We build vision-guided work cells, each to order for one customer. We need a stationary humanoid upper body with two six-axis arms and a head that pans and tilts, on a fixed waist. It handles light parts and tools beside people, indoors at 10 to 35 °C in workshop dust. It is on show to visitors, so no cable may hang outside.

Our own fitters must be able to exchange a failed joint on site. If power fails, the arms must stay where they are, and a trapped person must be freed without power. No single fault may defeat the stop.

Given neighbours:
- Stand: eight M10 on a 102 mm circle, one 8 mm dowel, 60 mm cable opening.
- Cabinet: 48 V DC, 1,500 W, two-channel safety relay.
- Tools: ISO 9409-1-50-4-M6, with an M8 four-pole socket, 24 V 1 A.
- Head camera: 90 × 25 × 25 mm, two M3 holes 45 mm apart.

| Need | Target |
|---|---|
| Volume | 30 a year |
| Payload of each arm, held stretched | 3 kg |
| Short load on a tool flange, downward | 90 N |
| Reach, shoulder to tool flange | at least 850 mm |
| Speed of each arm joint | at least 150°/s |
| Repeatability | 0.1 mm |
| Head turn / nod from rest | ±80° / ±25° |
| Sideways push on the head | 150 N |
| Height | at most 1,000 mm |
| Body without arms and head | at most 650 wide, 300 deep |
| Gap beside the turning shoulders | at most 4 mm |
| Mass | 48 kg |
| Working life | 10,000 h |
| Cost to make | at most €45,000 |

**Design reasoning**

**1. The stretched arm sets the drives**

I take 425 mm from shoulder to elbow, 415 mm to the first wrist axis and 99 mm to the last: 939 mm. With the wrist turned its worst way the flange lies 425 + 415 + 126 = 966 mm out. The payload then asks 3 × 9.81 × 0.966 = 28 N m at J2. The arm's own links add about 58 N m, an estimate until they are weighed. J2 must therefore hold 86 N m, J1 about 78 and J3 about 35. The 90 N load gives 90 × 0.966 + 58 = 145 N m at J2 for a short time.

At the wrist the flange lies at most √(99² + 78²) = 126 mm from J4. The payload asks 3.7 N m there, about 6 with the wrist's own weight.

**2. Two joint sizes for twelve axes**

One size throughout would be simplest to stock. But a large joint adds about 2.4 kg over a small one. Three of them at the wrist add 3 × 2.4 × 9.81 × 0.88 = 62 N m at J2, 148 in all, which is more than the drive chosen below can hold. A different size for each axis would multiply patterns, boards and spares at 30 robots a year. So J1 to J3 share a 110 mm joint and J4 to J6 a 76 mm one. Both arms are the same product, not mirror images. This serves the cost aim.

**3. The large drive: more ratio, not more diameter**

Each joint is a cartridge: frameless motor, strain wave gear, crossed roller bearing, brake and two absolute encoders.

- Large motor: 0.95 N m behind 160:1. At an assumed efficiency of 0.72 it gives 0.95 × 160 × 0.72 = 109 N m, rated 108. That is 25% over J2's load.
- The same motor behind 100:1 at 0.78 gives 74 N m and can't hold the arm.
- The next gear size is about 110 mm across, as wide as the whole housing.
- Speed: 4,800 rpm / 160 = 30 rpm, or 180°/s.
- Small joint: 0.2 N m behind 100:1, rated 10 N m against the 6 needed.
- Brakes: 1.25 × 160 = 200 N m at a large joint, 0.2 × 100 = 20 at a small one.

The output encoder has 19 bits. At 939 mm one step is 2π × 939 / 2¹⁹ = 0.011 mm, so it leaves room within 0.1 mm.

**4. Couplings a fitter can open**

A spigot centres each link, a floor stops it and one dowel clocks it. Radial screws draw the thin socket wall onto the spigot, and a rubber band hides them. In the heavy coupling twelve M4 at 4 N m pull about 5 kN each. With a quarter lost to closing the play and a friction of 0.2, they hold 12 × 5,000 × 0.75 × 0.2 × 0.046 = 414 N m of torque, twice the 200 N m peak. An axial bolt flange with its screws in reach from outside would need a rim wider than the arm.

**5. Leads inside, and a stop that reaches the brakes**

A 10 mm bore runs through every joint. Up to three leads pass it one by one with their plugs on, so a joint can be unplugged. A free loop over each board takes up the turning, and clips keep the twist off the plugs.

The stop has two contactors in series. Each also closes all brakes by its own line: one breaks the coils' plus, the other the enable line, without which each board opens their minus. To free a person, a fitter supports the link, takes off the joint's cap and turns a release screw in the brake with the same 2.5 mm key.

**6. A frame inside a shallow body**

A 100 mm square spine stands on a column and foot, all of aluminium. The spine weighs about 3 kg; in steel it would be about 8.5, against a tight mass limit. The column's waist is 72 mm outside and 55 inside. Two arms stretched forward load it with 172 N m, or 172,000 / 24,200 mm³ = 7 MPa.

Two equal 8 mm plates clamp the arm mounts front and back. Only the back one has dowels in use, so the front one can't force the mounts out of place.

The covers are 257 mm deep. A 42 mm deep computer hung behind them on a 5 mm tray would make 304, over the limit. So computer and contactors go on trays at the spine's sides, where the chest has room.

**7. Neck and head**

Two bought hollow servos, 3 N m each, meet at one centre. Tilted fully forward, the head asks about 1.3 × 9.81 × 0.07 = 0.9 N m. The brackets are 6 mm sheet. A 150 N push at the crown bends the yoke's foot with 35 N m over 223 mm³, about 159 MPa, and the head bracket's 26 mm neck with 25.5 N m over 156 mm³, about 163; the sheet yields near 190. With 5 mm the yoke would see about 228.

The rubber boot ends in a ball of 65 mm radius about that centre, and the head's collar runs round it with 1 mm of gap at every angle. A bellows could fold into the moving brackets.

**8. Making, at 30 a year**

- Joint housings and elbows: A356, sand cast round a core, then machined at the mouths. Die-casting tools wouldn't pay, and milling from solid would turn most of each block into chips.
- Arm tubes, casings, flanges, column, foot: turned aluminium; motor shafts: turned and ground 42CrMo4.
- Beams, deck, trays: laser-cut plate, drilled in jigs. Yoke and brackets: cut and bent.
- Chest and back covers: 4 mm ABS, vacuum formed, because two large injection moulds would have only 30 robots a year to pay for them.
- Waist cover and head shells: printed ABS, since they have lugs and ribs inside. Caps, lips and bosses: printed resin.
- Boot: moulded EPDM. Bands: cut from hose.
- Bought: gears, motors, brakes, encoders, bearings, neck servos, computer, contactors, camera, plugs.

**9. Assembly and service**

1. Build the cartridges: bearing and stator into the casing, shaft, end plate, gear, brake, encoder carrier.
2. Slide each into its housing; add output flange, cable tube, output encoder and board.
3. Frame: column, deck, spine, foot with its inlets, waist cover, electrics, back beam, mounts, front beam.
4. Neck, boot, camera and head.
5. Join each arm from the shoulder outward, with each band parked on its link first, drawing the leads through; tighten the radial screws crosswise and roll the bands over them.
6. Plug in, clip and tie the leads; close the caps.
7. Back cover, then chest cover. Calibrate, and test the stop.

To exchange a joint, take off its cap (for J1 the chest and back covers too), free the leads from clip and tie and unplug them, roll back the bands and undo the radial screws.

**10. Check against the brief**

- Volume: the processes suit 30 a year.
- Payload: to be tested. By calculation J2 gives 108 N m against 86, with the payload's centre at the flange; the links' weight and the motor's lasting torque in a closed housing are estimates.
- 90 N load: J2 is asked 145 of its 200 N m peak. The coupling at the forearm tube's elbow end sees about 60 N m of bending. With ten M3 it would hold an estimated 65, too little in hand for a friction grip, so it has ten M4. Each pulls 5 kN, not the 2.7 of an M3 at 1.6 N m, though on a spigot of 26 mm radius, not 28: 65 × 5/2.7 × 26/28 = 112 N m. J1's and J3's brakes can each give 200 N m whatever the controller allows: how much of it reaches this coupling in a stop must be worked out, and brake or coupling changed if it is over 112. To be tested, also with the brake closing at full speed.
- Reach: met, 939 mm.
- Speed: met, 180°/s; the small motors' 100 W / 0.2 N m behind 100:1 would allow 286. The controller must keep the large gears' mean under 130°/s.
- Repeatability: to be tested, also while the other arm swings and bends the aluminium column.
- Head travel: met, ±90° and ±30°.
- Push on the head: missed. The sheet brackets stay below yield. But a push at the face, 119 mm in front of the pan axis, asks 150 × 0.119 = 18 N m of a servo with a 6 N m peak, so the head will be turned aside. Each neck servo needs a slipping clutch, set between the head's 0.9 N m and that peak, and an encoder behind it, or a slip would leave the camera misguiding the arms; both take room in the neck, which must be worked out. Whether the servos' gears and bearings and the camera's pillars bear it must be tried.
- Height: met, about 900 mm with the head at its highest.
- Body: met, about 555 × 257 mm.
- Shoulder gap: met round the housing, about 2 mm. The housing's branch passes the cover's edge at 2 to 4 mm, which leaves nothing for the formed cover's tolerance, so there it isn't shown; the edge's line and tolerance must be worked out.
- Mass: missed. The estimate is 50.2 kg, 5% over. Column and foot are aluminium: in steel they would weigh 1.25 × (7.85/2.7 − 1) = 2.4 kg more, but bend only a third as far. Will the buyer take the 50.2 kg? Slings through the shoulder beams lift the robot onto its stand before the covers go on.
- Life: J2's gear gives 10,000 × (87/86)³ × 2,000/1,200 = 17,000 h in its worst pose at a mean of 45°/s. At the 130°/s allowed above it would give only 6,000, so the real duty must be worked out and that limit lowered to suit. Small gears and leads are to be tested.
- Supply: six large motors could draw 2,880 W, so the controller holds the robot to 1,500.
- Stop and release: provided as asked; to be tested.
- Work beside people: missed. An arm can press a person too hard, as the weak spots show.
- Power failure: the brakes give 200 N m against 86 at J2 and 20 against 6 at the wrist; to be tested.
- Cables: met, none runs outside. Dust: the back cover has open vents for the fan's air; to be tested.
- Exchange of a joint on site: provided for by the couplings and plugs; to be tested, as is running at 10 to 35 °C.
- Stand, tool and camera interfaces: met. Eight M10 and an 8 mm dowel on 102 mm, round a 60 mm opening; ISO 9409-1-50-4-M6 with the M8 four-pole socket, 24 V 1 A; room for the 90 × 25 × 25 camera, its holes 45 mm apart.
- Cost: not costed; it must be, against the €45,000, before release. Two joint sizes, equal arms, sand castings and formed or printed covers serve it.

Weak spots that stay open: the leads twist about 1,000° per metre at full travel, far beyond jacketed cable, so they are loose and finely stranded. J3's full 200 N m against an obstacle would bend the forearm coupling with 200 × 0.466 / 0.541 = 172 N m and slip it. So the controller must hold J3 to 100 N m, which bends it with 86; the 90 N load asks 68 of J3. J1 can do the same sideways: with the upper arm along J1's axis and the elbow square, its 200 N m also bend the coupling with 172. So the controller must hold J1, by pose, to what bends it with 86: 100 N m there, and 86 × 0.966 / 0.466 = 178 with the arm stretched square to J1's axis, where the 90 N load asks about 90 × 0.966 + 50 = 137. The obstacle may be a person, and neither limit is safety-rated: if J3's fails, they are pressed with 200 / 0.541 = 370 N at the flange, or 200 / (0.415 − 0.126) = 692 N with the wrist folded back. A safety-rated limit on contact force and speed, in every pose, must therefore trip the stop; what senses them must be worked out, and its values worked out and measured, and they may slow the work.

Open points, not yet in the model below:
- safety-rated limit
- neck clutches and their encoders
- the controller's limits on J1's and J3's torque and on the gears' mean speed
- the forearm coupling's load when J1's and J3's brakes close
- the line and tolerance of the covers' edge at the shoulders

All five hold up its release, and so do the costing and the buyer's answer on the mass.

design.py (build123d, millimetres) builds the pieces and their assembly, and ends with product, the parts list, where each made piece names the folder of its shop programs. Its other words: bodies: what moves as one, the first standing still; joins: how the copies of a body hold; joints: a tree, each at 0 in the pose drawn; couples: gears, screws, belts and cables; cables: drawn only; order: each copy with the way it comes from, and how far; show: about six seconds of the product at work; stands: false if it is held, hung or bolted down; mounted: what a wall, door or bench holds; yearly: how many are made in a year; spec: the ratings, loads, sizes and flows of such a product; drives: what moves each axis; tools: tool points with their payload. Part 1 of 4:

FILE: design.py
"""Dual-arm humanoid torso: two six-axis arms and a pan-tilt head on a fixed waist."""

import functools
import math
from bisect import bisect
from collections import namedtuple
from itertools import accumulate
from types import SimpleNamespace as Sizes

from build123d import *


# ---------------------------------------------------------------- arms
SHOULDER = (297, 603)  # x and z of the point where J1 meets J2
SHOULDER_RISE = 25  # J1 above level
UPPER_ARM, FOREARM = 425, 415  # J2 to J3, J3 to J4
ELBOW_DROP = 59  # forearm's axis beyond the elbow's joint line
POSE = {"Left": (20, 63, 75.5, -20.5, -102, 9), "Right": (-14, -59, -70, 13.5, 90, 0)}  # J1 to J6
TRAVEL = (270, 175, 175, 175, 270, 270)  # each way from the stretched arm

# A joint's z runs from its ring of radial screws toward its cap, its x along its branch.
LAND = (-3.7, 3.7)  # the step that a rubber band lies on
BAND, BAND_STRETCH = 1.5, 0.022  # depth of that step; share by which a band is smaller than it
# A coupling under a band: count and size of its radial screws, wall of its socket, seat of the heads under the outside, and floor
# The spigot centres it and the floor stops it. The screws (M4 to 4 N m, M3 to 1.6) draw the thin wall under their heads onto the spigot, and that grip carries the load:
# with a quarter of their force spent on closing the play, and at a friction of 0.2, the heavy one holds 420 N m of torque or 280 of bending, the medium one 195 or 112, the light one 90 or 55.
HEAVY = dict(radial=12, screw=(4, 10), socket=9, seat=5.7, floor=-6.5)
MEDIUM = dict(radial=10, screw=(4, 10), socket=9, seat=5.7, floor=-6.5)
LIGHT = dict(radial=8, screw=(3, 8), socket=7, seat=4.7, floor=-5)
# One dowel in the spigot clocks the link, in a keyway that is open to the socket's mouth, so any spigot goes into any socket
PIN, PIN_Z, PIN_IN, KEYWAY_FLOOR = (3, 8), -0.8, 4.5, -3  # the dowel; its place along the spigot; how deep it is pressed in
NOTCH_CORNER = 3  # of the notch for a radial screw's head
FACE = 4.2  # front of a housing: 0.5 of running gap
OUTPUT_FACE, DISH = 6, -1
FIT, BOND = 0.02, 0.02  # play a side at pilots, keyways and spigots (whose sockets are bored H7), and in bonded seats
INNER_PRESS = 0.003  # interference a side of the bearings on the motor shaft (k5)
OUTER_PRESS, WAVE_PRESS = 0.003, 0.015  # interference a side of the front bearing in its casing (N6), and of the wave generator on its shaft
SEAT_PLAY = 0.012  # play a side for retaining compound at the other bearings' outer rings (H7)
PILOT_FIT = 0.008  # play a side at the two pilots that centre the motor shaft in the gear: transition fits, which the tie screws draw home
EDGE = 0.4  # lead-in chamfers

# The outside of a joint, then its cartridge
# The gears are long-cup, high-torque strain wave sets (size 25: cup 24 long; size 14: cup 17.5 long) on a crossed roller bearing.
# Size 25 at 160:1 bears a lasting load of 140 N m, a repeated peak of 229 N m and 5600 rpm; its life is 10000 h at 87 N m and 2000 rpm.
# nest: depth of the ring pockets in casing and end plate, in which a long stator's end windings lie round the shaft's bearings
# Flanges, pilots and screw holes of the bought gear, motor and brake are those of their class, made to the joint's drawing
LARGE = Sizes(
    name="Large", r=55, flare=0.025, wall=4, branch_z=66, cut_z=103, slant=24, blend=6, **HEAVY,
    cap_top=148, cap_slope=4, cap_flat=23, cap_shift=-12, post_r=49.5, posts=(0, 139, 221), disc=0,
    gear_r=42, flange_r=50, flange=(8.5, 14.5), ring_end=28.5, bolt=4, bolt_len=14, bolt_r=46, bolts=8,
    race_r=28, race_end=19, spline_r=32, spline=(33, 43), gear_end=44, seal=(22, 28, 4), pilot_r=12, out_bolt=5, out_len=14, out_r=21, out_bolts=8,
    casing_r=40.5, tie_r=37.5, tie_len=55, stator_r=34.5, gap_r=21.5, bearing=(25, 37, 7), bore_r=9, flat=11.2,
    nest=4, casing_end=88, plate_end=93, brake_end=107, cup_r=33, carrier_len=35, oring=(66.5, 1.5),
    board="Drive board", board_r=38, port=(27, -15.5), drop_x=46.5, motor_plug="Motor plug", motor_r=34.5, motor_pins=(4, -4.5, 1.9),
    ratio=160, rated=108, peak=200, volts_watts="48 V 480 W, 0.95 N m, 2.4 N m peak, 4800 rpm", gear="size 25", brake="1.25 N m 6 W")
SMALL = Sizes(
    name="Small", r=38, flare=0.047, wall=3.5, branch_z=46, cut_z=73, slant=30, blend=4, **LIGHT,
    cap_top=120, cap_slope=13, cap_flat=23, cap_shift=-9, post_r=33.5, posts=(45, 147, 213, 315), disc=42,
    gear_r=27.5, flange_r=34, flange=(7.5, 12), ring_end=22.5, bolt=3, bolt_len=10, bolt_r=31, bolts=6,
    race_r=18.5, race_end=14.5, spline_r=18, spline=(26, 32), gear_end=33, seal=(15, 21, 3), pilot_r=9, out_bolt=3, out_len=12, out_r=13.5, out_bolts=6,
    casing_r=26, tie_r=22.5, tie_len=40, stator_r=19, gap_r=12.5, bearing=(17, 26, 5), bore_r=6.4, flat=7.55,
    nest=0, casing_end=61, plate_end=67, brake_end=77, cup_r=19, carrier_len=30, oring=(37.5, 1),
    board="Wrist drive board", board_r=29, port=(21, -8.3), drop_x=33.4, motor_plug="Wrist motor plug", motor_r=23.5, motor_pins=(2.5, -2, 1),
    ratio=100, rated=10, peak=28, volts_watts="48 V 100 W, 0.2 N m, 0.6 N m peak", gear="size 14", brake="0.2 N m 3 W")

# A branch: its radius, its length from the joint's axis, its radius at that axis, and its coupling
ARM_BRANCH = Sizes(r=LARGE.r, length=75, root=48, **HEAVY)
WRIST_BRANCH = Sizes(r=SMALL.r, length=53, root=33, **LIGHT)
FOREARM_BRANCH = Sizes(r=35, length=58, root=33, **MEDIUM)
ELBOW_BRANCH = Sizes(r=FOREARM_BRANCH.r, length=75, **MEDIUM)
UPPER_TUBE = Sizes(end=ARM_BRANCH, length=UPPER_ARM - 2 * ARM_BRANCH.length, waist=48, wall=2.5, far_turn=0)
FOREARM_TUBE = Sizes(end=FOREARM_BRANCH, length=FOREARM - ELBOW_BRANCH.length - FOREARM_BRANCH.length, waist=31, wall=2.5, far_turn=180)
# Sections of the elbow bend: x and z of the outer side, x and z of the inner side, half width
ELBOW_ROWS = [(-55, LAND[0], 55, LAND[0], 55), (-54.5, -26, 54.5, -10, 53.5), (-50, -54, 55, -16, 50), (-35, -77, 57, -20.5, 46),
              (-6, -89, 60, -23, 42), (34, -93, 65, -24, 38), (ELBOW_BRANCH.length + LAND[0], -ELBOW_DROP - 35, ELBOW_BRANCH.length + LAND[0], 35 - ELBOW_DROP, 35)]
ELBOW_WALL = 4.5

# Sections of a cap: share of its height, and share of the way in from its rim to its flat top
CAP_ROWS = [(0, 0), (0.2, 0.02), (0.4, 0.065), (0.58, 0.15), (0.74, 0.28), (0.86, 0.45), (0.94, 0.63), (0.985, 0.82), (1, 1)]
CAP_WALL, DISC = 2.5, 1
GASKET, GASKET_SQUEEZED, SEAL_WASHER = 2, 1.35, 0.5  # self-adhesive closed-cell foam on a cap's rim; washer under its screws
POST_D, POST_BORE, POST_SEAT, BOSS_D, BOSS_DEPTH, CAST_FILLET = 8, 6, 6, 10.2, 12, 2
THROAT = 9.5  # wall of a branch behind its socket

# Shared by both sizes of joint
TUBE_R, TUBE_BORE, TUBE_FRONT = 6, 5, -4  # cable tube
TUBE_BEARING = (12, 21, 5)
LEAD_ANGLE, LEAD_NOTCH, LEAD_BUSH = 26, (8, 8.5), 6.2  # the notch in a casing's rim that the motor's leads drop into: width and depth; length of the bush in it
PLATE_PILOT, RACE_LIP, DISC_FLOAT = 3, 3, 0.5  # length of the end plate's pilot; of the roller ring's rim past its race; float of the brake disc
LEAD_WAY, LEAD_WAY_DEPTH = 12, 3  # the flute in a housing's bore that lets the leads pass as the cartridge goes in
# A dowel is pressed into each ring of the roller bearing. The pilots centre housing and output flange, so it only clocks them, in a radial slot
GEAR_SLOT = 4  # its depth
BEARING_HUB = 2.5  # wall round a shaft bearing that stands inside an end winding
SHIM = 0.3  # behind the rear shaft bearing; chosen from 0.1 to 0.6 to leave 0.05 of end float
READ_GAP = 0.4  # between each read head and its encoder ring
RING_R, MOTOR_RING_T, OUTPUT_RING_T, RING_HUB = 17, 4, 1.5, (9, 3.5)  # encoder rings; radius and length of the output ring's hub
HEAD_R, HEAD_D, HEAD_ANGLE = 15.5, 6, 90  # the motor ring's read head
OUTPUT_HEAD = Sizes(angle=270, span=(13, 24), width=15, plate=1.2, height=2.2, screws=[(21.5, -4.5), (21.5, 4.5)])  # the output ring's
CARRIER_GAP, CARRIER_FLOOR = 5.5, 6
TIES, CARRIER_TIES = (60, 180, 300), (0, 120, 240)
PILLAR_R, PILLAR, BOARD_HOLE, PCB = 22.5, 8, 8.5, 1.6
HEAT_BRIDGE = Sizes(span=(19, 28), width=18, thick=5, screws=[(23.5, -5), (23.5, 5)])  # between a large joint's transistors and its carrier
# What stands on the boards: width, depth, height. The harness has sockets there; the other plugs are drawn as one with their sockets
PLUGS = {"Supply socket": (5.2, 7.5, 3.9), "Bus socket": (6.4, 5, 9), "Return socket": (5.2, 7.5, 3.9), "Motor plug": (13, 13, 5.5), "Wrist motor plug": (8.5, 8, 4.5),
         "Encoder plug": (9, 4, 5), "Brake plug": (5, 4, 4), "Tool plug": (8, 4, 5)}
# The three leads of the harness: colour, the plug's width, length and height, and the lead's place in the bundle.
# Each plug passes the 10 mm cable tube on its finished lead, with the other two leads lying there: 6.5 or 7 mm across its corners, and a lead 2.8
HARNESS = {"Supply": Sizes(colour="red", plug=(4.6, 7.5, 4.6), across=-1, up=-0.5), "Bus": Sizes(colour="yellow", plug=(5.4, 5.25, 4.4), across=0, up=1),
           "Return": Sizes(colour="black", plug=(4.6, 7.5, 4.6), across=1, up=-0.5)}
PORT_PITCH, PORT_EXIT, PORT_MOUTH = 6.3, 6.2, 3.75  # from socket to socket; the leads leave sideways, so high and so far from a socket's middle
POWER_LEG, POWER_LEG_PITCH = 1.9, 3.2  # holes for the two legs of a power socket
POWER_PINS = [(0, -1.4, 2.6), (1.2, 2.2, 1)]  # its contact and its key, which is on the other hand in the return: x, y, diameter
TUBE_PORT, BRAKE_ANGLE, PLUG_INSET = (-10.5, -17, 45), 122, 6.5  # x, y and turn of the sockets toward the cable tube; the small plugs lie so far inside a board's edge
BUS_D, BUS_PITCH, PHASE_D, LEAD_D = 2.8, 2.85, 1.8, 1.6  # thin-wall wires: 12 AWG bus, 18 AWG phases
BUNDLE_R = BUS_PITCH / math.sqrt(3)  # from the middle of a bundle to that of its leads
# From the cable tube the bundle runs round a free loop over the board, which opens and closes as the joint turns, then through a clip on a pillar to its plugs
LOOP = Sizes(foot=(-1.5, -1), r=10, height=10.5)
CLIP = Sizes(pillar=180, eye=(-15.5, 2.5), width=5, wall=0.9, foot=1.5)
# The bundle's other end is tied to a bracket under one of the carrier's screws; sizes from that screw
TIE_BRACKET = Sizes(sheet=1.5, bend=1.5, out=4.5, aside=-10, width=8, neck=5, tie=13, drop=18)
CABLE_TIE = (2.5, 1)  # width, thickness
# A brake's release screw needs no power. Turned in with the caps' 2.5 mm key, it takes the springs' force off bit by bit,
# so the joint is eased until it just slips under the hand, and it doesn't drop
RELEASE = Sizes(d=5, length=6, angle=150)

# Tool flange: the face is ISO 9409-1-50-4-M6
TOOL_R, TOOL_END, TOOL_FACE, TOOL_ROOM = 37.5, -28, -32, (26, -19)
TOOL_PORTS, TOOL_PORT_Z = (180, 237), -13.5
PORT_WELL, PORT_COLLAR, PORT_SHANK = (11, 7), (10.4, 6.5), 6  # the counterbore of a tool port, the collar in it, and the thread behind it
TOOL_BOARD_R, TOOL_POST_R, TOOL_WIRE_R, TOOL_SPACER = 21, 17, 11, 3
TOOL_CONVERTER, TOOL_PAD = (5.5, 9.5), 3.5  # where the 24 V converter lies; the gap pad between it and the flange's floor, before it is squeezed
BASE_BACK, BASE_FLOOR, BASE_BOLT_R, BASE_BORE = -30, -22, 34, 28  # arm base

# ---------------------------------------------------------------- torso
# Half width of the chest at each height
CHEST_OUTLINE = [(100, 146), (122, 148), (189, 157), (254, 170), (320, 193), (387, 225), (455, 264), (490, 274), (550, 284), (580, 284),
                 (605, 272), (625, 247), (640, 211), (650, 155), (657, 92), (664, 60), (680, 45)]
# Depth of a cover at each height
COVER_TOP = [(620, 87), (640, 58), (651, 34), (660, 20), (678, 12)]
CHEST_ROWS = [(108, 129), (220, 133), (345, 138), (485, 141), (545, 133), (590, 113), *COVER_TOP]
BACK_ROWS = [(108, 94), (220, 97), (345, 104), (485, 118), (545, 116), (590, 104), *COVER_TOP]
BREAST_CREASE = [(0, 345), (79, 389), (143, 440), (193, 485), (235, 505), (300, 512)]  # the V: x, z
BELLY_SHARE, BREAST_RISE, CREASE_ROUND = 0.73, 75, 3  # share of the depth under the V; height over which the breast swells
CHEST_FULLNESS, COVER, COVER_DRAFT, SEAM = 2.6, 3.2, 0.025, 0.25  # the wall is that of a 4 mm sheet once it is drawn
HEM = 122
ARM_GAP = 58  # the covers end this far before the point where J1 meets J2
LIP, LIP_GAP = 6, 2  # the lip that closes a cover round the shoulder, and its gap to the housing
NECKLINE, NECKLINE_ROUND = [(0, 626.5), (55, 646), (110, 664), (110, 700)], 12
SLIT = (392, 578, 15)  # from, to, width
COVER_SCREW, COVER_SEAT = (212, 578), 58  # x and z; y of the shoulder beams' faces
HEM_SCREW, HEM_RIB = (127, 24), 8
VENTS = [(-36 + 18 * k, 440, 520) for k in range(5)]  # x, from, to
VENT_W = 8
WAIST = Sizes(w=113, d=86, foot_w=80, foot_d=72, bottom=3, groove=114, wall=3, fullness=2.4, screw=(88, 36))
SHIELD = [(0, 18), (0.12, 21), (0.4, 45), (0.69, 74), (0.9, 84), (1, 88)]  # the crease: share of the half width, height

FOOT = Sizes(r=63, top=18, mount_r=51, opening=30, web=13, dowel=(8, 10))
COLUMN = Sizes(r=45, bore=27.5, seat=31, waist=36, bolt_r=38, bolts=8)
DECK = 8
SPINE = Sizes(half=50, wall=4, top=602, port=41, block=(26, 34), bolt_x=31, bolt_z=(510, 550, 585), dowel_z=530, dowels=[(31, 42), (-31, -42)])
BEAM, MOUNT, MOUNT_BORE, MOUNT_BOLTS, MOUNT_DOWELS = 8, 20, 40, (-42, -16, 16, 42), (-29, 29)
DOWEL, DOWEL_IN = (5, 12), 6  # two at each joint of the frame; how deep they are pressed in
DOWEL_FLOAT = 0.5  # of each pair, one dowel locates in a round hole; the other only clocks, in a slot that gives so much each way toward the first
NECK_PLATE_R, NECK_PLATE, NECK_WAY_Y, CABLE_WAY = 68, 8, 37, 16
TRAY, TRAY_W, TRAY_Z = 5, 110, (200, 450)
TRAY_SCREWS = [(y, z) for y in (-22, 22) for z in (208, 442)]
SPINE_WINDOW, SPINE_WINDOW_Z, FAN_Z = 36, (165, 475), 455
# Units on the trays: side, y, z, width, height, depth; each has two ears with an M4 screw
UNITS = {"Computer": [(-1, 0, 370, 110, 110, 42)], "Converter": [(-1, 0, 262, 70, 50, 22)],
         "Contactor": [(1, -25, 250, 36, 40, 44), (1, 25, 250, 36, 40, 44)], "Fuse holder": [(1, -38, 330, 26, 50, 30), (1, 38, 330, 26, 50, 30)],
         "Brake chopper": [(1, 0, 330, 40, 60, 20)], "Terminal block": [(1, 0, 408, 80, 24, 22)]}
SPINE_UNITS = {"Soft starter": (270, 50, 70, 28), "Link capacitor": (375, 40, 80, 36)}  # on the spine's front: z, width, height, depth
EAR, EAR_T = 5, 3.5
EARTH_Z, LUG = 208, 1.5  # the earth screw on the power tray; thickness of its lug
INLETS = {"Power inlet": (-15, 20), "Signal inlet": (19, 12)}  # x, thread

# ---------------------------------------------------------------- neck and head
NECK_Z = 705  # where pan meets tilt
SERVO = Sizes(r=26, length=47, horn_r=18, horn=4, bore=6, horn_bolt_r=13, bolt_r=20)
SHEET, SHEET_BEND, YOKE_X = 6, 9, -23  # yoke and head bracket, sized for a push of 150 N on the head
# The boot is clamped to the neck plate, swells to fill the covers' neckline, and ends in a ball about the neck's centre, which the head's collar covers in every pose.
BOOT = Sizes(cuff=70, bead=1, wall=2.1, squeeze=0.7, waist=(57.5, 674), ball=65, top=741)
NECKLINE_EDGE = [(0, 82, 655), (10, 79, 653.5), (20, 72.5, 650), (30, 66.5, 646.5), (45, 63.5, 642), (60, 63.5, 638), (75, 66.5, 633), (90, 72, 627.5)]  # angle from the seam, radius, height
COLLAR = Sizes(gap=1, r=69, top=42, side=24)  # gap to the ball; outer radius; heights over the neck's centre of its opening, and of its edge at the sides
HEAD_AT, HEAD_NOD = (0, -25, 806), 20
# Sections of the head: y, half width, half height
HEAD_ROWS = [(-100, 86, 70), (-88, 95, 76), (-68, 105, 82), (-40, 112, 87), (-10, 114, 88), (25, 111, 85), (55, 98, 75), (76, 79, 60), (92, 58, 44)]
HEAD_WALL, HEAD_SPLIT, FACE_SINK, FACE_T = 3, -10, 2, 2.5
FACE_Y = HEAD_ROWS[0][0] + FACE_SINK
FACE_OVAL, FACE_BAND, FACE_BAND_END = (82, 67), 26, -20
FACE_RIM, TEMPLE, GLUE_GROOVE = -80, 4.5, 1.4  # the shell is thicker in front of FACE_RIM and at the temples, under the face plate
JOWL = 0.13  # how much wider the head is below than above
CHEEK = ((68, -62, -64), (0.5, -0.2, -0.81))  # a facet under each cheek: a point and its normal
WINDOW, WINDOW_T, WINDOW_BEVEL = (86, 18), 1, (1.6, 0.8)  # the bevel round it: width, depth
FACE_SEAM = (1, 0.6)  # the groove between the oval and its side bands: width, depth
BROW_HOLE = (78, 42, 3)  # x, z, diameter
CAMERA, CAMERA_BACK, CAMERA_HOLES, CAMERA_PLATE = (90, 25, 25), -66, 22.5, 3
FACE_POSTS, FACE_POST_D = [(x, z) for x in (-42, 42) for z in (-28, 28)], 12
FACE_RIB, FACE_RIB_END = (3, 12), (67, 50)  # thickness and depth; how far they run in x and z
HEAD_PILLARS, HEAD_PILLAR, BRACKET_HALF = [(x, z) for x in (-14, 14) for z in (-22, 22)], 50, 30
HEAD_SCREWS = [(side * x, z) for side in (1, -1) for x, z in ((78, 49), (91, -46))]
HEAD_FRAME = Pos(HEAD_AT) * Rot(HEAD_NOD, 0, 0)
YOKE_Z = SPINE.top + NECK_PLATE + SERVO.length + SERVO.horn
HORN_X = YOKE_X + SERVO.length + SERVO.horn
BRACKET_Y = CAMERA_BACK + CAMERA_PLATE + HEAD_PILLAR

# ---------------------------------------------------------------- standard parts
# Screws in metal are grade 12.9; all but those of the caps go in with medium threadlocker, and the ball bearings are sealed; neither is drawn
PITCH = {2: 0.4, 3: 0.5, 4: 0.7, 5: 0.8, 6: 1, 8: 1.25, 10: 1.5}
CLEAR = {2: 2.4, 3: 3.4, 4: 4.5, 5: 5.5, 6: 6.6, 8: 9}
SCREW_HEAD = {2: (3.8, 1.5), 3: (5.5, 2.5), 4: (7, 3), 5: (8.5, 4), 6: (10, 5), 8: (13, 6)}  # ISO 4762: across, key
UP, DOWN = (0, 0, 1), (0, 0, -1)


# ================================================================ ways of drawing
def tan(degrees):
    return math.tan(math.radians(degrees))


def polar(r, degrees, z=0.0):
    return Vector(r * math.cos(math.radians(degrees)), r * math.sin(math.radians(degrees)), z)


def around(count, start=None):
    """Evenly spaced angles, by default straddling the x axis."""
    return [(180 / count if start is None else start) + 360 * k / count for k in range(count)]


def eased(points):
    """An outline in which each corner that has a third number is chamfered by it."""
    out = []
    for k, (a, b, *chamfer_size) in enumerate(points):
        for other in (points[k - 1], points[(k + 1) % len(points)]) if chamfer_size else ():
            share = chamfer_size[0] / math.dist((a, b), other[:2])
            out.append((a + (other[0] - a) * share, b + (other[1] - b) * share))
        if not chamfer_size:
            out.append((a, b))
    return out


def section(points):
    """The half section (radius, z) of a round piece."""
    return Face(Wire.make_polygon([(r, 0, z) for r, z in eased(points)]))


def sleeve(bore, r, z0, z1, edge=0):
    return [(*corner, edge) if edge else corner for corner in ((bore, z0), (r, z0), (r, z1), (bore, z1))]


def flat_face(points, plane=Plane.XY):
    return plane * Face(Wire.make_polygon([(a, b, 0) for a, b in eased(points)]))


def rod(d, at, along, length):
    return Solid.make_cylinder(d / 2, length, Plane(at, z_dir=along))


def between(rows, x):
    """The values at x on curves that pass through the rows (x, values...) and never overshoot them."""
    k = min(max(bisect([row[0] for row in rows], x) - 1, 0), len(rows) - 2)
    h = rows[k + 1][0] - rows[k][0]
    t, out = (x - rows[k][0]) / h, []
    for i in range(1, len(rows[0])):
        rate = [(rows[n + 1][i] - rows[n][i]) / (rows[n + 1][0] - rows[n][0]) for n in (max(k - 1, 0), k, min(k + 1, len(rows) - 2))]
        p, q = (2 * a * b / (a + b) if a * b > 0 else 0 for a, b in zip(rate, rate[1:]))
        out.append((1 + 2 * t) * (1 - t) ** 2 * rows[k][i] + t * (1 - t) ** 2 * h * p + t * t * (3 - 2 * t) * rows[k + 1][i] + t * t * (t - 1) * h * q)
    return out


def squircle(degrees, fullness):
    """A point of the unit oval: fullness 2 is an ellipse, more is squarer."""
    p = polar(1, degrees)
    size = (abs(p.X) ** fullness + abs(p.Y) ** fullness) ** (1 / fullness)
    return p.X / size, p.Y / size


# A hole as the shop drills it. tap: (size, depth); counter: (diameter, depth); flat: no drill point
Drilling = namedtuple("Drilling", "at along d depth tap counter ream flat pitch", defaults=(None, None, None, False, None))


def tapped(at, along, size, depth, pitch=None):
    lead = pitch or PITCH[size]
    return Drilling(Vector(at), Vector(along), round(size - lead + 0.01, 1), depth + 3 * lead, tap=(size, depth), pitch=pitch)


def tapped_through(at, along, size, thickness, pitch=None):
    lead = pitch or PITCH[size]
    return Drilling(Vector(at), Vector(along), round(size - lead + 0.01, 1), thickness + 3.6 * lead, tap=(size, thickness + 2 * lead), pitch=pitch)


def clearance(at, along, size, thickness, counter=None):
    return Drilling(Vector(at), Vector(along), CLEAR[size], thickness + 0.5, counter=counter)


def plain(at, along, d, depth):
    return Drilling(Vector(at), Vector(along), d, depth)


def dowelled(at, along, d, depth):
    return Drilling(Vector(at), Vector(along), d - 0.2, depth + 0.6, ream=(d, depth))


def drill(holes):
    """Takes the holes out of the piece that is being built."""
    tools = []
    for hole in holes:
        steps = [step for step in (hole.counter, hole.tap, hole.ream) if step] + [(hole.d, hole.depth)]
        outline, start = [(0, 0)], 0
        for d, depth in steps:
            outline += [(d / 2, start), (d / 2, depth)]
            start = depth
        outline.append((0, hole.depth + (0 if hole.flat else hole.d / 2 / tan(59))))
        tools.append(Plane(hole.at, z_dir=hole.along) * Solid.revolve(section(outline), 360, Axis.Z))
    add(tools, mode=Mode.SUBTRACT)


# A milled slot for a dowel: its middle, the way in, the way that it runs, its depth, and the dowel's diameter
DowelSlot = namedtuple("DowelSlot", "at along run depth d", defaults=(DOWEL[0],))


def slot_face(slot):
    with BuildSketch(Plane(slot.at, x_dir=slot.run, z_dir=slot.along)) as outline:
        SlotCenterToCenter(2 * DOWEL_FLOAT, slot.d + FIT)
    return outline.sketch.face()


def slot_cuts(slots):
    return [Solid.extrude(slot_face(slot), slot.along * slot.depth) for slot in slots]


def moved(holes, place):
    return [h._replace(at=(place * Pos(h.at)).position, along=(place * Pos(h.along)).position - place.position) for h in holes]


def threads(holes):
    """The tapped holes of a bought unit."""
    return [{"male": False, "d": h.tap[0], "pitch": PITCH[h.tap[0]], "from": list(h.at), "to": list(h.at + h.along * h.tap[1])} for h in holes if h.tap]


def turned(outline, holes=(), cuts=()):
    with BuildPart() as piece:
        revolve(section(outline), Axis.Z)
        if cuts:
            add(cuts, mode=Mode.SUBTRACT)
        if holes:
            drill(holes)
    return piece.part


# ================================================================ housings, links and caps
def branch_frame(z, branch):
    """The frame of the joint or tube that a branch holds."""
    return Plane((branch.length, 0, z), x_dir=UP, z_dir=(1, 0, 0)).location


def socket_land(end):
    """The band's step at the end of a branch."""
    return [(end.r - BAND, LAND[0]), (end.r - BAND, LAND[1], EDGE)]


def socket_bore(end):
    """The bore that takes an output flange or a tube's spigot, from its mouth down."""
    return [(end.r - end.socket, LAND[1], EDGE), (end.r - end.socket, end.floor)]


def socket_holes(end):
    return [clearance(polar(end.r - end.seat, a), -polar(1, a), end.screw[0], end.socket - end.seat) for a in around(end.radial)]


def notch_width(end):
    return SCREW_HEAD[end.screw[0]][0] + 2 * NOTCH_CORNER + 0.5


def socket_notches(end):
    """Room for the heads of the radial screws, and the keyway with its lead-in; all lie under the band."""
    half, top = PIN[0] / 2 + FIT, LAND[1] + 1
    flank = [(half, KEYWAY_FLOOR), (half, LAND[1] - EDGE), (half + EDGE + 1, top)]
    keyway = flat_face(flank + [(-y, z) for y, z in flank[::-1]], Plane.YZ.offset(end.r - end.socket - 1))
    with BuildPart() as notches:
        with BuildSketch(Plane.XY.offset(LAND[0])):
            with PolarLocations(end.r - end.seat + 4, end.radial, around(end.radial)[0]):
                RectangleRounded(8, notch_width(end), NOTCH_CORNER)
        extrude(amount=LAND[1] - LAND[0] + 1)
        extrude(keyway, end.socket + 1, dir=(1, 0, 0))
    return list(notches.solids())


def screw_reach(end):
    """How far a radial screw goes into its spigot."""
    return end.screw[1] - (end.socket - end.seat)


def spigot_holes(end):
    r, size = end.r - end.socket, end.screw[0]
    return [tapped(polar(r, a), -polar(1, a), size, screw_reach(end) + 1.1) for a in around(end.radial)] + [dowelled((r, 0, PIN_Z), (-1, 0, 0), PIN[0], PIN_IN)]


def barrel_r(j, z):
    return j.r + j.flare * (z - FACE)


def rim_plane(j, lift=0.0):
    return Plane((0, 0, j.cut_z), x_dir=(1, 0, tan(j.slant)), z_dir=(-tan(j.slant), 0, 1)).offset(lift)


def boss_tops(j):
    """Where the cap's posts stand: each a little under the sloping rim."""
    spots = [polar(j.post_r, a) for a in j.posts]
    return [Vector(p.X, p.Y, round(j.cut_z + (p.X - POST_D / 2) * tan(j.slant) - 1.5)) for p in spots]


@functools.cache
def housing_skin(size, branch_name, stock=0.0):
    """Barrel and branch with their blend, before the ends are cut."""
    j, branch = JOINTS[size], BRANCHES[branch_name]
    top, shoulder = j.cut_z + j.r + 20, branch.length + LAND[0]
    with BuildPart() as skin:
        revolve(section([(0, FACE - stock), (barrel_r(j, FACE - stock), FACE - stock), (barrel_r(j, top), top), (0, top)]), Axis.Z)
        neck = [(0, 0), (branch.root, 0), (branch.r, shoulder), (branch.r, branch.length + LAND[1] + stock), (0, branch.length + LAND[1] + stock)]
        add(Plane((0, 0, j.branch_z), x_dir=DOWN, z_dir=(1, 0, 0)) * Solid.revolve(section(neck), 360, Axis.Z))
        fillet([e for e in skin.edges() if e.geom_type == GeomType.BSPLINE], j.blend)
    return skin.part


def housing_room(j, branch, stock=0.0, past=1.0):
    """The cored hollow; stock is left in the bores, and it runs past the three mouths."""
    top, mouth = j.cut_z + j.r + 20, branch.r - branch.socket - 2.5
    ramp, ledge = j.ring_end + 4, j.bolt_r + j.bolt + 1
    with BuildPart() as room:
        revolve(section([(0, FACE - past), (j.gear_r - stock, FACE - past), (j.gear_r - stock, j.ring_end), (barrel_r(j, ramp) - j.wall - 3, j.ring_end + 0.5),
                         (barrel_r(j, ramp) - j.wall, ramp), (barrel_r(j, top) - j.wall, top), (0, top)]), Axis.Z)
        throat = [(0, -branch.length), (branch.root - j.wall - 0.5, -branch.length), (branch.r - THROAT, -14), (mouth, branch.floor - 4),
                  (mouth, LAND[1] + past), (0, LAND[1] + past)]
        way = branch_frame(j.branch_z, branch) * Solid.revolve(section(throat), 360, Axis.Z)
        add(way - rod(2 * ledge, (0, 0, 0), UP, j.ring_end + 1))
        for p in boss_tops(j):  # bosses for the cap's screws, run out to the wall
            run = Vector(*(math.copysign(15, v) * (abs(v) > 1) for v in (p.X, p.Y)))
            with BuildSketch(Plane.XY.offset(p.Z - BOSS_DEPTH)):
                with Locations(Vector(p.X, p.Y) + run / 2):
                    RectangleRounded(BOSS_D + abs(run.X), BOSS_D + abs(run.Y), BOSS_D / 2 - 0.1)
            extrude(amount=BOSS_DEPTH + 40, mode=Mode.SUBTRACT)
        radius = lambda p: math.hypot(p.X, p.Y)
        at_boss = lambda p: any(radius(p - q) < 14 and -0.01 < p.Z - q.Z + BOSS_DEPTH < BOSS_DEPTH + 39 and abs(p.Y) > 1 for q in boss_tops(j))
        fillet([e for e in room.edges() if abs(radius(e @ 0.5) - barrel_r(j, (e @ 0.5).Z) + j.wall) < 0.02 and at_boss(e @ 0.5)], CAST_FILLET)
        fillet([e for e in room.edges() if all(abs(radius(e @ t) - ledge) < 0.02 for t in (0.1, 0.5, 0.9)) and (e @ 0.5).Z < j.ring_end and e.length > 8], CAST_FILLET)
    return room.part


def cartridge_dowel(j, z):
    """It clocks the cartridge in its housing, between two of its screws."""
    return polar(j.bolt_r, 180 + 180 / j.bolts, z)


def housing_front_holes(j):
    return [tapped(polar(j.bolt_r, a, j.flange[1]), UP, j.bolt, j.bolt_len - (j.flange[1] - j.flange[0]) + 1.3) for a in around(j.bolts, 0)]


def housing_slots(j):
    return [DowelSlot(cartridge_dowel(j, j.flange[1]), Vector(UP), cartridge_dowel(j, 0).normalized(), GEAR_SLOT, PIN[0])]


def housing_cap_holes(j):
    return [tapped(p, DOWN, 3, 7) for p in boss_tops(j)]


def lead_way(j):
    """Where the axis of the flute for the leads meets the reducer's shoulder."""
    return polar(j.gear_r + LEAD_WAY_DEPTH - LEAD_WAY / 2, LEAD_ANGLE, j.flange[1])


def make_housing(size, branch_name):
    j, branch = JOINTS[size], BRANCHES[branch_name]
    skin, room, end = housing_skin(size, branch_name), housing_room(j, branch), branch_frame(j.branch_z, branch)
    with BuildPart() as housing:
        add(skin)
        add(room, mode=Mode.SUBTRACT)
        split(bisect_by=rim_plane(j), keep=Keep.BOTTOM)
        seat = [(0, FACE), (j.flange_r + 2, FACE), (j.flange_r + 0.5, FACE, EDGE), (j.flange_r + 0.5, j.flange[1]), (j.gear_r, j.flange[1], EDGE), (j.gear_r, j.flange[1] + 2), (0, j.flange[1] + 2)]
        revolve(section(seat[:1] + eased(seat)[2:]), Axis.Z, mode=Mode.SUBTRACT)
        add(rod(LEAD_WAY, lead_way(j), UP, j.ring_end - j.flange[1] + 1), mode=Mode.SUBTRACT)
        add([end * cut for cut in socket_cuts(branch)], mode=Mode.SUBTRACT)
        add([rod(POST_D + 0.4, p, UP, 20) for p in boss_tops(j)], mode=Mode.SUBTRACT)
        add(slot_cuts(housing_slots(j)), mode=Mode.SUBTRACT)
        drill(housing_front_holes(j) + housing_cap_holes(j) + moved(socket_holes(branch), end))
    return housing.part


def socket_cuts(end):
    """What is machined away at a cast socket: the band's step, the bore and the notches."""
    r, bore, top = end.r - BAND, end.r - end.socket, LAND[1] + 1
    step = [(end.r + 3, LAND[0]), (r, LAND[0]), (r, LAND[1] - EDGE), (r - EDGE - 1, top), (end.r + 3, top)]
    mouth = [(0, top), (bore + EDGE + 1, top), (bore, LAND[1] - EDGE), (bore, end.floor), (0, end.floor)]
    return [Solid.revolve(section(cut), 360, Axis.Z) for cut in (step, mouth)] + socket_notches(end)


def make_arm_housing():
    return make_housing("Large", "arm")


def make_forearm_housing():
    return make_housing("Small", "forearm")


def make_wrist_housing():
    return make_housing("Small", "wrist")


def elbow_body(inset=(0,) * len(ELBOW_ROWS), past=0.0):
    """The bend, each section drawn in by its inset, with a straight stub at both ends."""
    wires = []
    table = [(k, *row, less) for k, (row, less) in enumerate(zip(ELBOW_ROWS, inset))]
    for x0, z0, x1, z1, half, less in (between(table, k / 2) for k in range(2 * len(table) - 1)):
        across = Vector(x1 - x0, 0, z1 - z0)
        plane = Plane(((x0 + x1) / 2, 0, (z0 + z1) / 2), x_dir=across, z_dir=across.cross(Vector(0, 1, 0)))
        wires.append(Wire.make_ellipse(across.length / 2 - less, half - less, plane))
    with BuildPart() as bend:
        add(Solid.make_loft(wires))
        for wire, way in ((wires[0], UP), (wires[-1], (1, 0, 0))):
            extrude(Face(wire), LAND[1] - LAND[0] + past, dir=way)
    return bend.part


ELBOW_INSET = (ARM_BRANCH.socket + 2.5, ARM_BRANCH.socket, ELBOW_WALL, ELBOW_WALL, ELBOW_WALL, ELBOW_BRANCH.socket, ELBOW_BRANCH.socket + 2.5)


def make_elbow():
    outside, inside, end = elbow_body(), elbow_body(ELBOW_INSET, 1), branch_frame(-ELBOW_DROP, ELBOW_BRANCH)
    with BuildPart() as elbow:
        add(outside)
        add(inside, mode=Mode.SUBTRACT)
        add(socket_cuts(ARM_BRANCH) + [end * cut for cut in socket_cuts(ELBOW_BRANCH)], mode=Mode.SUBTRACT)
        drill(socket_holes(ARM_BRANCH) + moved(socket_holes(ELBOW_BRANCH), end))
    return elbow.part


def tube_curve(tube, inset=0.0):
    """Three points of a link's waisted flank: where it starts, its middle, where it ends."""
    z = LAND[1] + (0 if not inset else 1.5 * (tube.end.r - inset - tube_mouth(tube)) + 8)
    sag = tube.end.r - tube.waist
    r = tube.waist + sag * (1 - (z - LAND[1]) / (tube.length / 2 - LAND[1])) ** 2 - inset
    return [(r, z), (tube.waist - inset, tube.length / 2), (r, tube.length - z)]


def tube_mouth(tube):
    return tube.end.r - tube.end.socket - screw_reach(tube.end) + 0.2


def tube_holes(tube):
    """Both ends alike; far_turn sets the far end's dowel to its keyway."""
    end, r = tube.end, tube.end.r - tube.end.socket
    wall = r - tube_mouth(tube)
    return ([tapped_through(polar(r, a, z), -polar(1, a), end.screw[0], wall) for z in (0, tube.length) for a in around(end.radial)]
            + [dowelled(polar(r, a, z), -polar(1, a), PIN[0], wall + 0.5) for z, a in ((PIN_Z, 0), (tube.length - PIN_Z, tube.far_turn))])


def tube_end(tube):
    """One end of a link, from its flank round the spigot to its hollow."""
    spigot, mouth, tip = tube.end.r - tube.end.socket - FIT, tube_mouth(tube), tube.end.floor + 0.2
    r, z = tube_curve(tube, tube.wall)[0]
    return eased([tube_curve(tube)[0], (spigot, LAND[1]), (spigot, tip, EDGE), (mouth, tip, EDGE), (mouth, LAND[1] + 2), (r, z - 6), (r, z)])


def make_tube(tube):
    with BuildPart() as link:
        with BuildSketch(Plane.XZ):
            with BuildLine():
                Polyline(*tube_end(tube))
                Polyline(*[(r, tube.length - z) for r, z in tube_end(tube)])
                ThreePointArc(*tube_curve(tube))
                ThreePointArc(*tube_curve(tube, tube.wall))
            make_face()
        revolve(axis=Axis.Z)
        drill(tube_holes(tube))
    return link.part


def make_upper_arm_tube():
    return make_tube(UPPER_TUBE)


def make_forearm_tube():
    return make_tube(FOREARM_TUBE)


def band_wall(end):
    return round(BAND + BAND_STRETCH * (end.r - BAND), 1)


def make_band(end):
    return turned(sleeve(end.r - band_wall(end), end.r, *LAND))


def rim_oval(j):
    """The housing's rim: x of its middle, its half length and its half width."""
    r = barrel_r(j, j.cut_z)
    return j.flare * tan(j.slant) * r, r / math.cos(math.radians(j.slant)), r


def cap_plane(j, height, inward, wall=0.0):
    foot = j.cut_z + (GASKET_SQUEEZED - (1 if wall else 0)) / math.cos(math.radians(j.slant))
    slope = tan(j.slant) * (1 - height) + tan(j.cap_slope) * height
    x = rim_oval(j)[0] * (1 - inward) + j.cap_shift * inward
    return Plane((x, 0, foot * (1 - height) + (j.cap_top - wall) * height + x * slope), x_dir=(1, 0, slope), z_dir=(-slope, 0, 1))


def cap_body(j, wall=0.0):
    wires, table = [], [(k, *row) for k, row in enumerate(CAP_ROWS)]
    for height, inward in (between(table, k / 2) for k in range(2 * len(table) - 1)):
        plane, r = cap_plane(j, height, inward, wall), rim_oval(j)[2] * (1 - inward) + j.cap_flat * inward - wall * (1 - inward / 2)
        wires.append(Wire.make_ellipse(r / plane.z_dir.Z, r, plane))
    return Solid.make_loft(wires)


def make_cap(j):
    skin, tops = cap_body(j), boss_tops(j)
    with BuildPart() as cap:
        add(skin)
        add(cap_body(j, CAP_WALL).cut(*[rod(POST_D, p, UP, 90) for p in tops]), mode=Mode.SUBTRACT)
        add([rod(POST_D - 0.1, p, UP, POST_SEAT + 3.5) for p in tops])
        add([rod(POST_BORE, p + Vector(0, 0, POST_SEAT), UP, 90) for p in tops] + [rod(CLEAR[3], p, UP, POST_SEAT) for p in tops], mode=Mode.SUBTRACT)
        if j.disc:
            top = cap_plane(j, 1, 1)
            add(rod(j.disc + 0.4, top.origin + top.z_dir, -top.z_dir, 1 + DISC), mode=Mode.SUBTRACT)
    return cap.part


def gasket_ovals(j):
    _, a, b = rim_oval(j)
    return (a - 0.2, b - 0.2), (a - 2.7, b - 2.7)


def make_gasket(j):
    with BuildPart() as gasket:
        with BuildSketch():
            Ellipse(*gasket_ovals(j)[0])
            Ellipse(*gasket_ovals(j)[1], mode=Mode.SUBTRACT)
        extrude(amount=GASKET)
    return gasket.part


def make_disc():
    return turned(sleeve(0, SMALL.disc / 2, 0, DISC))


def arm_base_outline():
    return [(BASE_BORE / 2, BASE_BACK, EDGE), (SPINE.half - 1, BASE_BACK, EDGE), (SPINE.half - 1, -11), (ARM_BRANCH.r, -11, EDGE), (ARM_BRANCH.r, LAND[0]), *socket_land(ARM_BRANCH), *socket_bore(ARM_BRANCH),
            (ARM_BRANCH.r - ARM_BRANCH.socket - 3, ARM_BRANCH.floor), (ARM_BRANCH.r - ARM_BRANCH.socket - 3, BASE_FLOOR), (BASE_BORE / 2, BASE_FLOOR, EDGE)]


def arm_base_holes():
    return [clearance(polar(BASE_BOLT_R, a, BASE_FLOOR), DOWN, 6, BASE_FLOOR - BASE_BACK) for a in around(6)] + [dowelled((BASE_BOLT_R, 0, BASE_BACK), UP, DOWEL[0], 5)]


def arm_base_slots():
    return [DowelSlot(Vector(-BASE_BOLT_R, 0, BASE_BACK), Vector(UP), Vector(1, 0, 0), 5)]


def make_arm_base():
    return turned(arm_base_outline(), arm_base_holes() + socket_holes(ARM_BRANCH), socket_notches(ARM_BRANCH) + slot_cuts(arm_base_slots()))


def tool_flange_outline():
    """Pilot 63 h8 and recess 31.5 H7 of ISO 9409-1-50-4-M6."""
    return [(0, TOOL_FACE + 6), (15.75, TOOL_FACE + 6), (15.75, TOOL_FACE, EDGE), (31.49, TOOL_FACE, EDGE), (31.49, TOOL_END), (TOOL_R, TOOL_END, 1.5), (TOOL_R, LAND[0]),
            *socket_land(WRIST_BRANCH), *socket_bore(WRIST_BRANCH), (TOOL_ROOM[0], WRIST_BRANCH.floor), TOOL_ROOM, (0, TOOL_ROOM[1])]


def tool_face_holes():
    return [tapped(polar(25, a, TOOL_FACE), UP, 6, 7.5) for a in around(4)] + [dowelled(polar(25, 0, TOOL_FACE), UP, 6, 7)]


def tool_inner_holes():
    return [tapped(polar(TOOL_POST_R, a, TOOL_ROOM[1]), DOWN, 2, 4) for a in (90, 270)]


def tool_port_holes():
    return [tapped_through(polar(TOOL_R, a, TOOL_PORT_Z), -polar(1, a), 8, TOOL_R - TOOL_ROOM[0], 1)._replace(counter=PORT_WELL) for a in TOOL_PORTS]


def make_tool_flange():
    return turned(tool_flange_outline(), tool_face_holes() + tool_inner_holes() + tool_port_holes() + socket_holes(WRIST_BRANCH), socket_notches(WRIST_BRANCH))


def make_tool_port(socket):
    """The M8 tool socket, with the M8 x 1 coupling thread of IEC 61076-2-104, or the hand-guiding button. Its shoulder is on z = 0, and a slot across its collar takes the fitting key."""
    r, top = PORT_COLLAR[0] / 2, PORT_COLLAR[1]
    front = [(4, top), (4, 1), (2.6, 1), (2.6, top - 0.5, 0.3), (0, top - 0.5)] if socket else [(3.6, top), (3.6, top - 1.5), (3.4, top - 1.5), (3.4, top, 0.3), (0, top)]
    with BuildPart() as port:
        revolve(section([(0, -PORT_SHANK), (4, -PORT_SHANK, 0.4), (4, 0), (r, 0), (r, top), *front]), Axis.Z)
        with BuildSketch(Plane.XY.offset(top)):
            with Locations((r, 0), (-r, 0)):
                Rectangle(3.4, 1.5)
        extrude(amount=-1.2, mode=Mode.SUBTRACT)
        if socket:  # its four contacts
            with BuildSketch(Plane.XY.offset(top)):
                with Locations((1.7, -0.5), (1.1, 1.45), (-1.1, 1.45), (-1.7, -0.5)):
                    Circle(0.55)
            extrude(amount=-5, mode=Mode.SUBTRACT)
    return port.part


def make_spacer():
    return turned(sleeve(1.1, 2, 0, TOOL_SPACER))


def make_tool_board():
    with BuildPart() as board:
        with BuildSketch():
            Circle(TOOL_BOARD_R)
            with Locations((0, TOOL_POST_R), (0, -TOOL_POST_R)):
                Circle(1.1, mode=Mode.SUBTRACT)
        extrude(amount=PCB)
    return board.part

# ================================================================ the cartridge of a joint
def stack(j):
    """Places along the cartridge that follow from its sizes."""
    width, floor = j.bearing[2], j.brake_end + CARRIER_GAP
    top, shaft_end = floor + CARRIER_FLOOR, floor - 2 * READ_GAP
    return Sizes(nose=j.race_end + 3, nose_r=j.seal[0] / 2, seal=j.race_end + 3.5, front=j.gear_end + 1, wall=j.gear_end + 1 + width, stator=(j.gear_end + 2 + width - j.nest, j.casing_end - 1.5), rear=j.casing_end - j.nest,
                 shaft_r=j.bearing[0] / 2, seat_r=j.bearing[0] / 2 - 0.5, rotor_r=j.bearing[0] / 2 + 1, rotor=(j.gear_end + 6 + width - j.nest, j.casing_end - 5), motor_ring=shaft_end - MOTOR_RING_T, shaft_end=shaft_end,
                 floor=floor, top=top, output_ring=top + OUTPUT_HEAD.height + READ_GAP, tube_end=top + PILLAR + 3, board=top + PILLAR, lead=j.casing_end - LEAD_NOTCH[1] / 2, boss_r=j.bearing[1] / 2 + 3,
                 hub_r=j.bearing[1] / 2 + BEARING_HUB)


def roller_outer_holes(j):
    thick = j.flange[1] - j.flange[0]
    return [clearance(polar(j.bolt_r, a, j.flange[0]), UP, j.bolt, thick) for a in around(j.bolts, 0)] + [plain(cartridge_dowel(j, j.flange[0]), UP, 3, thick)._replace(flat=True)]


def make_roller_outer(j):
    """Outer ring of the crossed roller bearing, with the unit's mounting flange."""
    mid = (OUTPUT_FACE + j.race_end) / 2
    return turned([(j.race_r, OUTPUT_FACE + 0.5), (j.gear_r, OUTPUT_FACE + 0.5), (j.gear_r, j.flange[0]), (j.flange_r, j.flange[0]), (j.flange_r, j.flange[1]), (j.gear_r - 0.01, j.flange[1]),
                   (j.gear_r - 0.01, j.race_end + RACE_LIP), (j.spline_r + 1.5, j.race_end + RACE_LIP), (j.spline_r + 1.5, j.race_end), (j.race_r, j.race_end),
                   (j.race_r, mid + 3), (j.race_r + 3, mid), (j.race_r, mid - 3)], roller_outer_holes(j))


def roller_inner_holes(j):
    return [tapped(polar(j.out_r, a, OUTPUT_FACE), UP, j.out_bolt, j.out_len - (OUTPUT_FACE - DISH) + 1.5)._replace(flat=True) for a in around(j.out_bolts)]


def make_roller_inner(j):
    """Inner ring, drawn with its row of rollers."""
    mid, r = (OUTPUT_FACE + j.race_end) / 2, j.race_r - 0.05
    return turned([(TUBE_R + 0.5, OUTPUT_FACE + 2.5), (j.pilot_r, OUTPUT_FACE + 2.5), (j.pilot_r, OUTPUT_FACE), (r, OUTPUT_FACE), (r, mid - 2.95), (r + 2.95, mid), (r, mid + 2.95),
                   (r, j.race_end), (TUBE_R + 0.5, j.race_end)], roller_inner_holes(j) + [Drilling(polar(j.out_r, 0, OUTPUT_FACE), Vector(UP), 3, 4.5, flat=True)])


def circular_spline_holes(j):
    return [tapped(polar(j.tie_r, a, j.gear_end), DOWN, 3, j.tie_len - (j.plate_end - j.gear_end) + 1) for a in TIES]


def make_circular_spline(j):
    r, (bore, cord) = j.gear_r - 0.1, j.oring
    groove = [(bore / 2 + 1.15 * cord, j.gear_end), (bore / 2 + 1.15 * cord, j.gear_end - 0.78 * cord), (bore / 2 - 0.15 * cord, j.gear_end - 0.78 * cord), (bore / 2 - 0.15 * cord, j.gear_end)]
    return turned([(j.spline_r + 1.5, j.race_end + RACE_LIP), (r, j.race_end + RACE_LIP), (r, j.gear_end + 3), (j.casing_r + PILOT_FIT, j.gear_end + 3, EDGE), (j.casing_r + PILOT_FIT, j.gear_end), *groove,
                   (j.spline_r + 0.05, j.gear_end), (j.spline_r + 0.05, j.spline[0]), (j.spline_r + 1.5, j.spline[0])], circular_spline_holes(j))


def make_flexspline(j):
    """The cup with its clamp ring, which holds the lip seal."""
    s, seat, boss, mouth = stack(j), j.seal[1] / 2, j.spline_r * 0.6 + 1.5, stack(j).seal + j.seal[2]
    return turned([(TUBE_R + 0.5, j.race_end), (boss, j.race_end), (boss, j.race_end + 1), (j.spline_r - 0.3, j.race_end + 1, 0.5), (j.spline_r - 0.3, j.spline[0]),
                   (j.spline_r, j.spline[0]), (j.spline_r, j.spline[1]), (j.spline_r - 0.8, j.spline[1]), (j.spline_r - 0.8, j.race_end + 1.6), (boss, j.race_end + 1.6), (boss, s.seal),
                   (seat + 1.5, s.seal), (seat + 1.5, mouth), (seat, mouth, 0.3), (seat, s.seal), (s.nose_r + 1, s.seal), (s.nose_r + 1, s.nose - 0.8), (TUBE_R + 0.5, s.nose - 0.8)])


def make_shaft_seal(j):
    """Its lip faces the grease in the cup and runs on the motor shaft's nose, so that the shaft's bore, the brake and the encoders stay dry."""
    bore, r, width = j.seal[0] / 2, j.seal[1] / 2 + 0.05, j.seal[2]
    return turned([(bore + 0.6, 0), (r, 0), (r, width), (r - 0.9, width), (r - 0.9, 1), (bore + 1.3, 1), (bore + 0.9, width - 0.3), (bore + 0.3, width - 0.3), (bore - 0.1, width - 0.9)])


def keyed(j, outline, z0, z1):
    """A round part whose bore has the motor shaft's flat."""
    with BuildPart() as part:
        revolve(section(outline), Axis.Z)
        with BuildSketch(Plane.XY.offset(z0)):
            Circle(stack(j).seat_r + 0.5)
            split(bisect_by=Plane.YZ.offset(j.flat + FIT))
        extrude(amount=z1 - z0)
    return part.part


def make_wave_generator(j):
    s, r = stack(j), j.spline_r - 0.85
    return keyed(j, [(s.seat_r, j.spline[0]), (r, j.spline[0]), (r, j.spline[1]), (r - 4, j.spline[1]), (r - 4, j.spline[1] - 1.5), (s.shaft_r + 1.2, j.spline[1] - 1.5),
                     (s.shaft_r + 1.2, s.front - 0.3), (s.seat_r, s.front - 0.3)], j.spline[0], j.spline[1])


def make_oring(j):
    with BuildPart() as ring:
        Torus(sum(j.oring) / 2, j.oring[1] / 2)
    return ring.part


# A ring pocket for an end winding: its two radii, and z of its mouth and of its floor
RingPocket = namedtuple("RingPocket", "inner outer mouth floor")


def pocket_cuts(pockets):
    return [Solid.revolve(section(sleeve(*pocket)), 360, Axis.Z) for pocket in pockets]


def casing_outline(j):
    s, seat = stack(j), j.bearing[1] / 2 - OUTER_PRESS
    return [(seat - 1.5, j.gear_end), (j.casing_r, j.gear_end, EDGE), (j.casing_r, j.casing_end, EDGE), (j.stator_r + BOND, j.casing_end, EDGE), (j.stator_r + BOND, s.stator[0] + 3),
            (j.stator_r - 1, s.stator[0] + 3), (j.stator_r - 1, s.wall), (seat, s.wall, EDGE), (seat, s.front), (seat - 1.5, s.front)]


def casing_pockets(j):
    s = stack(j)
    return [RingPocket(s.hub_r, j.stator_r - 1, s.wall, s.wall - j.nest)] if j.nest else []


def casing_holes(j):
    """For the tie screws, and room for the tips of the carrier's screws."""
    half, tip = (j.casing_end - j.gear_end) / 2, stack(j).top - j.carrier_len
    return ([clearance(polar(j.tie_r, a, z), way, 3, half) for a in TIES for z, way in ((j.casing_end, DOWN), (j.gear_end, UP))]
            + [clearance(polar(j.tie_r, a, j.casing_end), DOWN, 3, j.casing_end - tip + 0.5) for a in CARRIER_TIES])


def lead_outlet(j):
    """The middle of the notch for the motor's leads, just outside the casing; z points outward."""
    return Rot(0, 0, LEAD_ANGLE) * Plane.YZ.offset(j.casing_r + 0.5).location * Pos(0, stack(j).lead)


def make_lead_bush():
    """It comes on the stator's leads, and the end plate shuts it in its notch."""
    with BuildPart() as bush:
        with BuildSketch():
            Rectangle(LEAD_NOTCH[0] + 0.2, LEAD_NOTCH[1])
            SlotCenterToCenter(4, PHASE_D + 0.4, mode=Mode.SUBTRACT)
        extrude(amount=-LEAD_BUSH)
    return bush.part


def make_casing(j):
    notch = lead_outlet(j) * Pos(0, 0.5) * Box(LEAD_NOTCH[0], LEAD_NOTCH[1] + 1, j.casing_r - j.stator_r + 2, align=(Align.CENTER, Align.CENTER, Align.MAX))
    return turned(casing_outline(j), casing_holes(j), [notch, *pocket_cuts(casing_pockets(j))])


def make_stator(j):
    """The stack of laminations between its two potted end windings."""
    z0, z1 = stack(j).stator
    return turned([(j.gap_r + 0.5, z0), (j.stator_r - 1.5, z0, 1), (j.stator_r - 1.5, z0 + 3), (j.stator_r, z0 + 3), (j.stator_r, z1 - 4), (j.stator_r - 1.5, z1 - 4), (j.stator_r - 1.5, z1, 1),
                   (j.gap_r + 0.5, z1), (j.gap_r + 0.5, z1 - 4), (j.gap_r, z1 - 4), (j.gap_r, z0 + 3), (j.gap_r + 0.5, z0 + 3)])


def make_rotor(j):
    s = stack(j)
    return turned(sleeve(s.rotor_r + BOND, j.gap_r - 0.5, *s.rotor, 0.3))


def shaft_outline(j, stock=0.0):
    """stock stays on the seal's track and on the seats of the wave generator and the two bearings until they are ground."""
    s = stack(j)
    nose, wave, seat = s.nose_r + stock, s.seat_r + WAVE_PRESS + stock, s.shaft_r + INNER_PRESS + stock
    return [(j.bore_r, s.nose, 0.2), (nose, s.nose, 0.5), (nose, j.spline[0]), (wave, j.spline[0], 0.3), (wave, s.front - 0.3), (seat, s.front - 0.3, 0.25), (seat, s.wall), (s.rotor_r + 0.45, s.wall),
            (s.rotor_r + 0.45, s.rotor[0]), (s.rotor_r, s.rotor[0]), (s.rotor_r, s.rear, 0.3), (seat, s.rear), (seat, j.plate_end - 0.5, 0.25), (s.seat_r - FIT, j.plate_end - 0.5),
            (s.seat_r - FIT, s.motor_ring, 0.15), (s.nose_r - FIT, s.motor_ring), (s.nose_r - FIT, s.shaft_end, 0.3), (j.bore_r, s.shaft_end, 0.2)]


def shaft_flats(j):
    """The flats that drive the wave generator and the brake disc."""
    return [(j.spline[0] - 1, j.spline[1] + 0.5), (j.plate_end + 1, stack(j).motor_ring + 1)]


def make_shaft(j):
    with BuildPart() as shaft:
        revolve(section(shaft_outline(j)), Axis.Z)
        for z0, z1 in shaft_flats(j):
            with Locations((j.flat, 0, z0)):
                Box(5, 20, z1 - z0, align=(Align.MIN, Align.CENTER, Align.MIN), mode=Mode.SUBTRACT)
    return shaft.part


def make_bearing_inner(bearing):
    bore, _, width = bearing
    return turned(sleeve(bore / 2, bore / 2 + 0.16 * (bearing[1] - bore), 0, width))


def make_bearing_outer(bearing):
    bore, outside, width = bearing
    r = bore / 2 + 0.16 * (outside - bore) + 0.05
    return turned([(r, 0.3), (outside / 2 - 1.6, 0.3), (outside / 2 - 1.6, 0), (outside / 2, 0, 0.3), (outside / 2, width, 0.3), (outside / 2 - 1.6, width), (outside / 2 - 1.6, width - 0.3), (r, width - 0.3)])


def make_shim(j):
    return turned(sleeve(j.bearing[1] / 2 - 1.5, j.bearing[1] / 2 - 0.1, 0, SHIM))


def end_plate_recess(j):
    """The room inside its pilot: radius, and z of its floor."""
    return j.stator_r - 1.2, j.casing_end - 1


def end_plate_outline(j):
    """Its pilot is a lip that stands round the stator's end winding."""
    s, seat, pilot, tip = stack(j), j.bearing[1] / 2 + SEAT_PLAY, j.stator_r + BOND - PILOT_FIT, j.casing_end - PLATE_PILOT
    r, front = (s.hub_r, s.rear) if j.nest else end_plate_recess(j)
    return [(seat, front, EDGE), (r, front), (r, tip), (pilot, tip, 0.3), (pilot, j.casing_end),
            (j.casing_r, j.casing_end, EDGE), (j.casing_r, j.plate_end, EDGE), (s.boss_r, j.plate_end),
            (s.boss_r, j.plate_end + 1, 0.3), (seat - 1.5, j.plate_end + 1), (seat - 1.5, s.rear + j.bearing[2] + SHIM), (seat, s.rear + j.bearing[2] + SHIM)]


def end_plate_pockets(j):
    r, floor = end_plate_recess(j)
    return [RingPocket(stack(j).hub_r, r, j.casing_end - PLATE_PILOT, floor)] if j.nest else []


def end_plate_holes(j):
    thick = j.plate_end - j.casing_end
    return [clearance(polar(j.tie_r, a, j.plate_end), DOWN, 3, thick) for a in TIES] + [tapped_through(polar(j.tie_r, a, j.plate_end), DOWN, 3, thick) for a in CARRIER_TIES]


def make_end_plate(j):
    return turned(end_plate_outline(j), end_plate_holes(j), pocket_cuts(end_plate_pockets(j)))


def brake_disc_span(j):
    return j.cup_r - 2, j.brake_end - 4, j.brake_end - 2
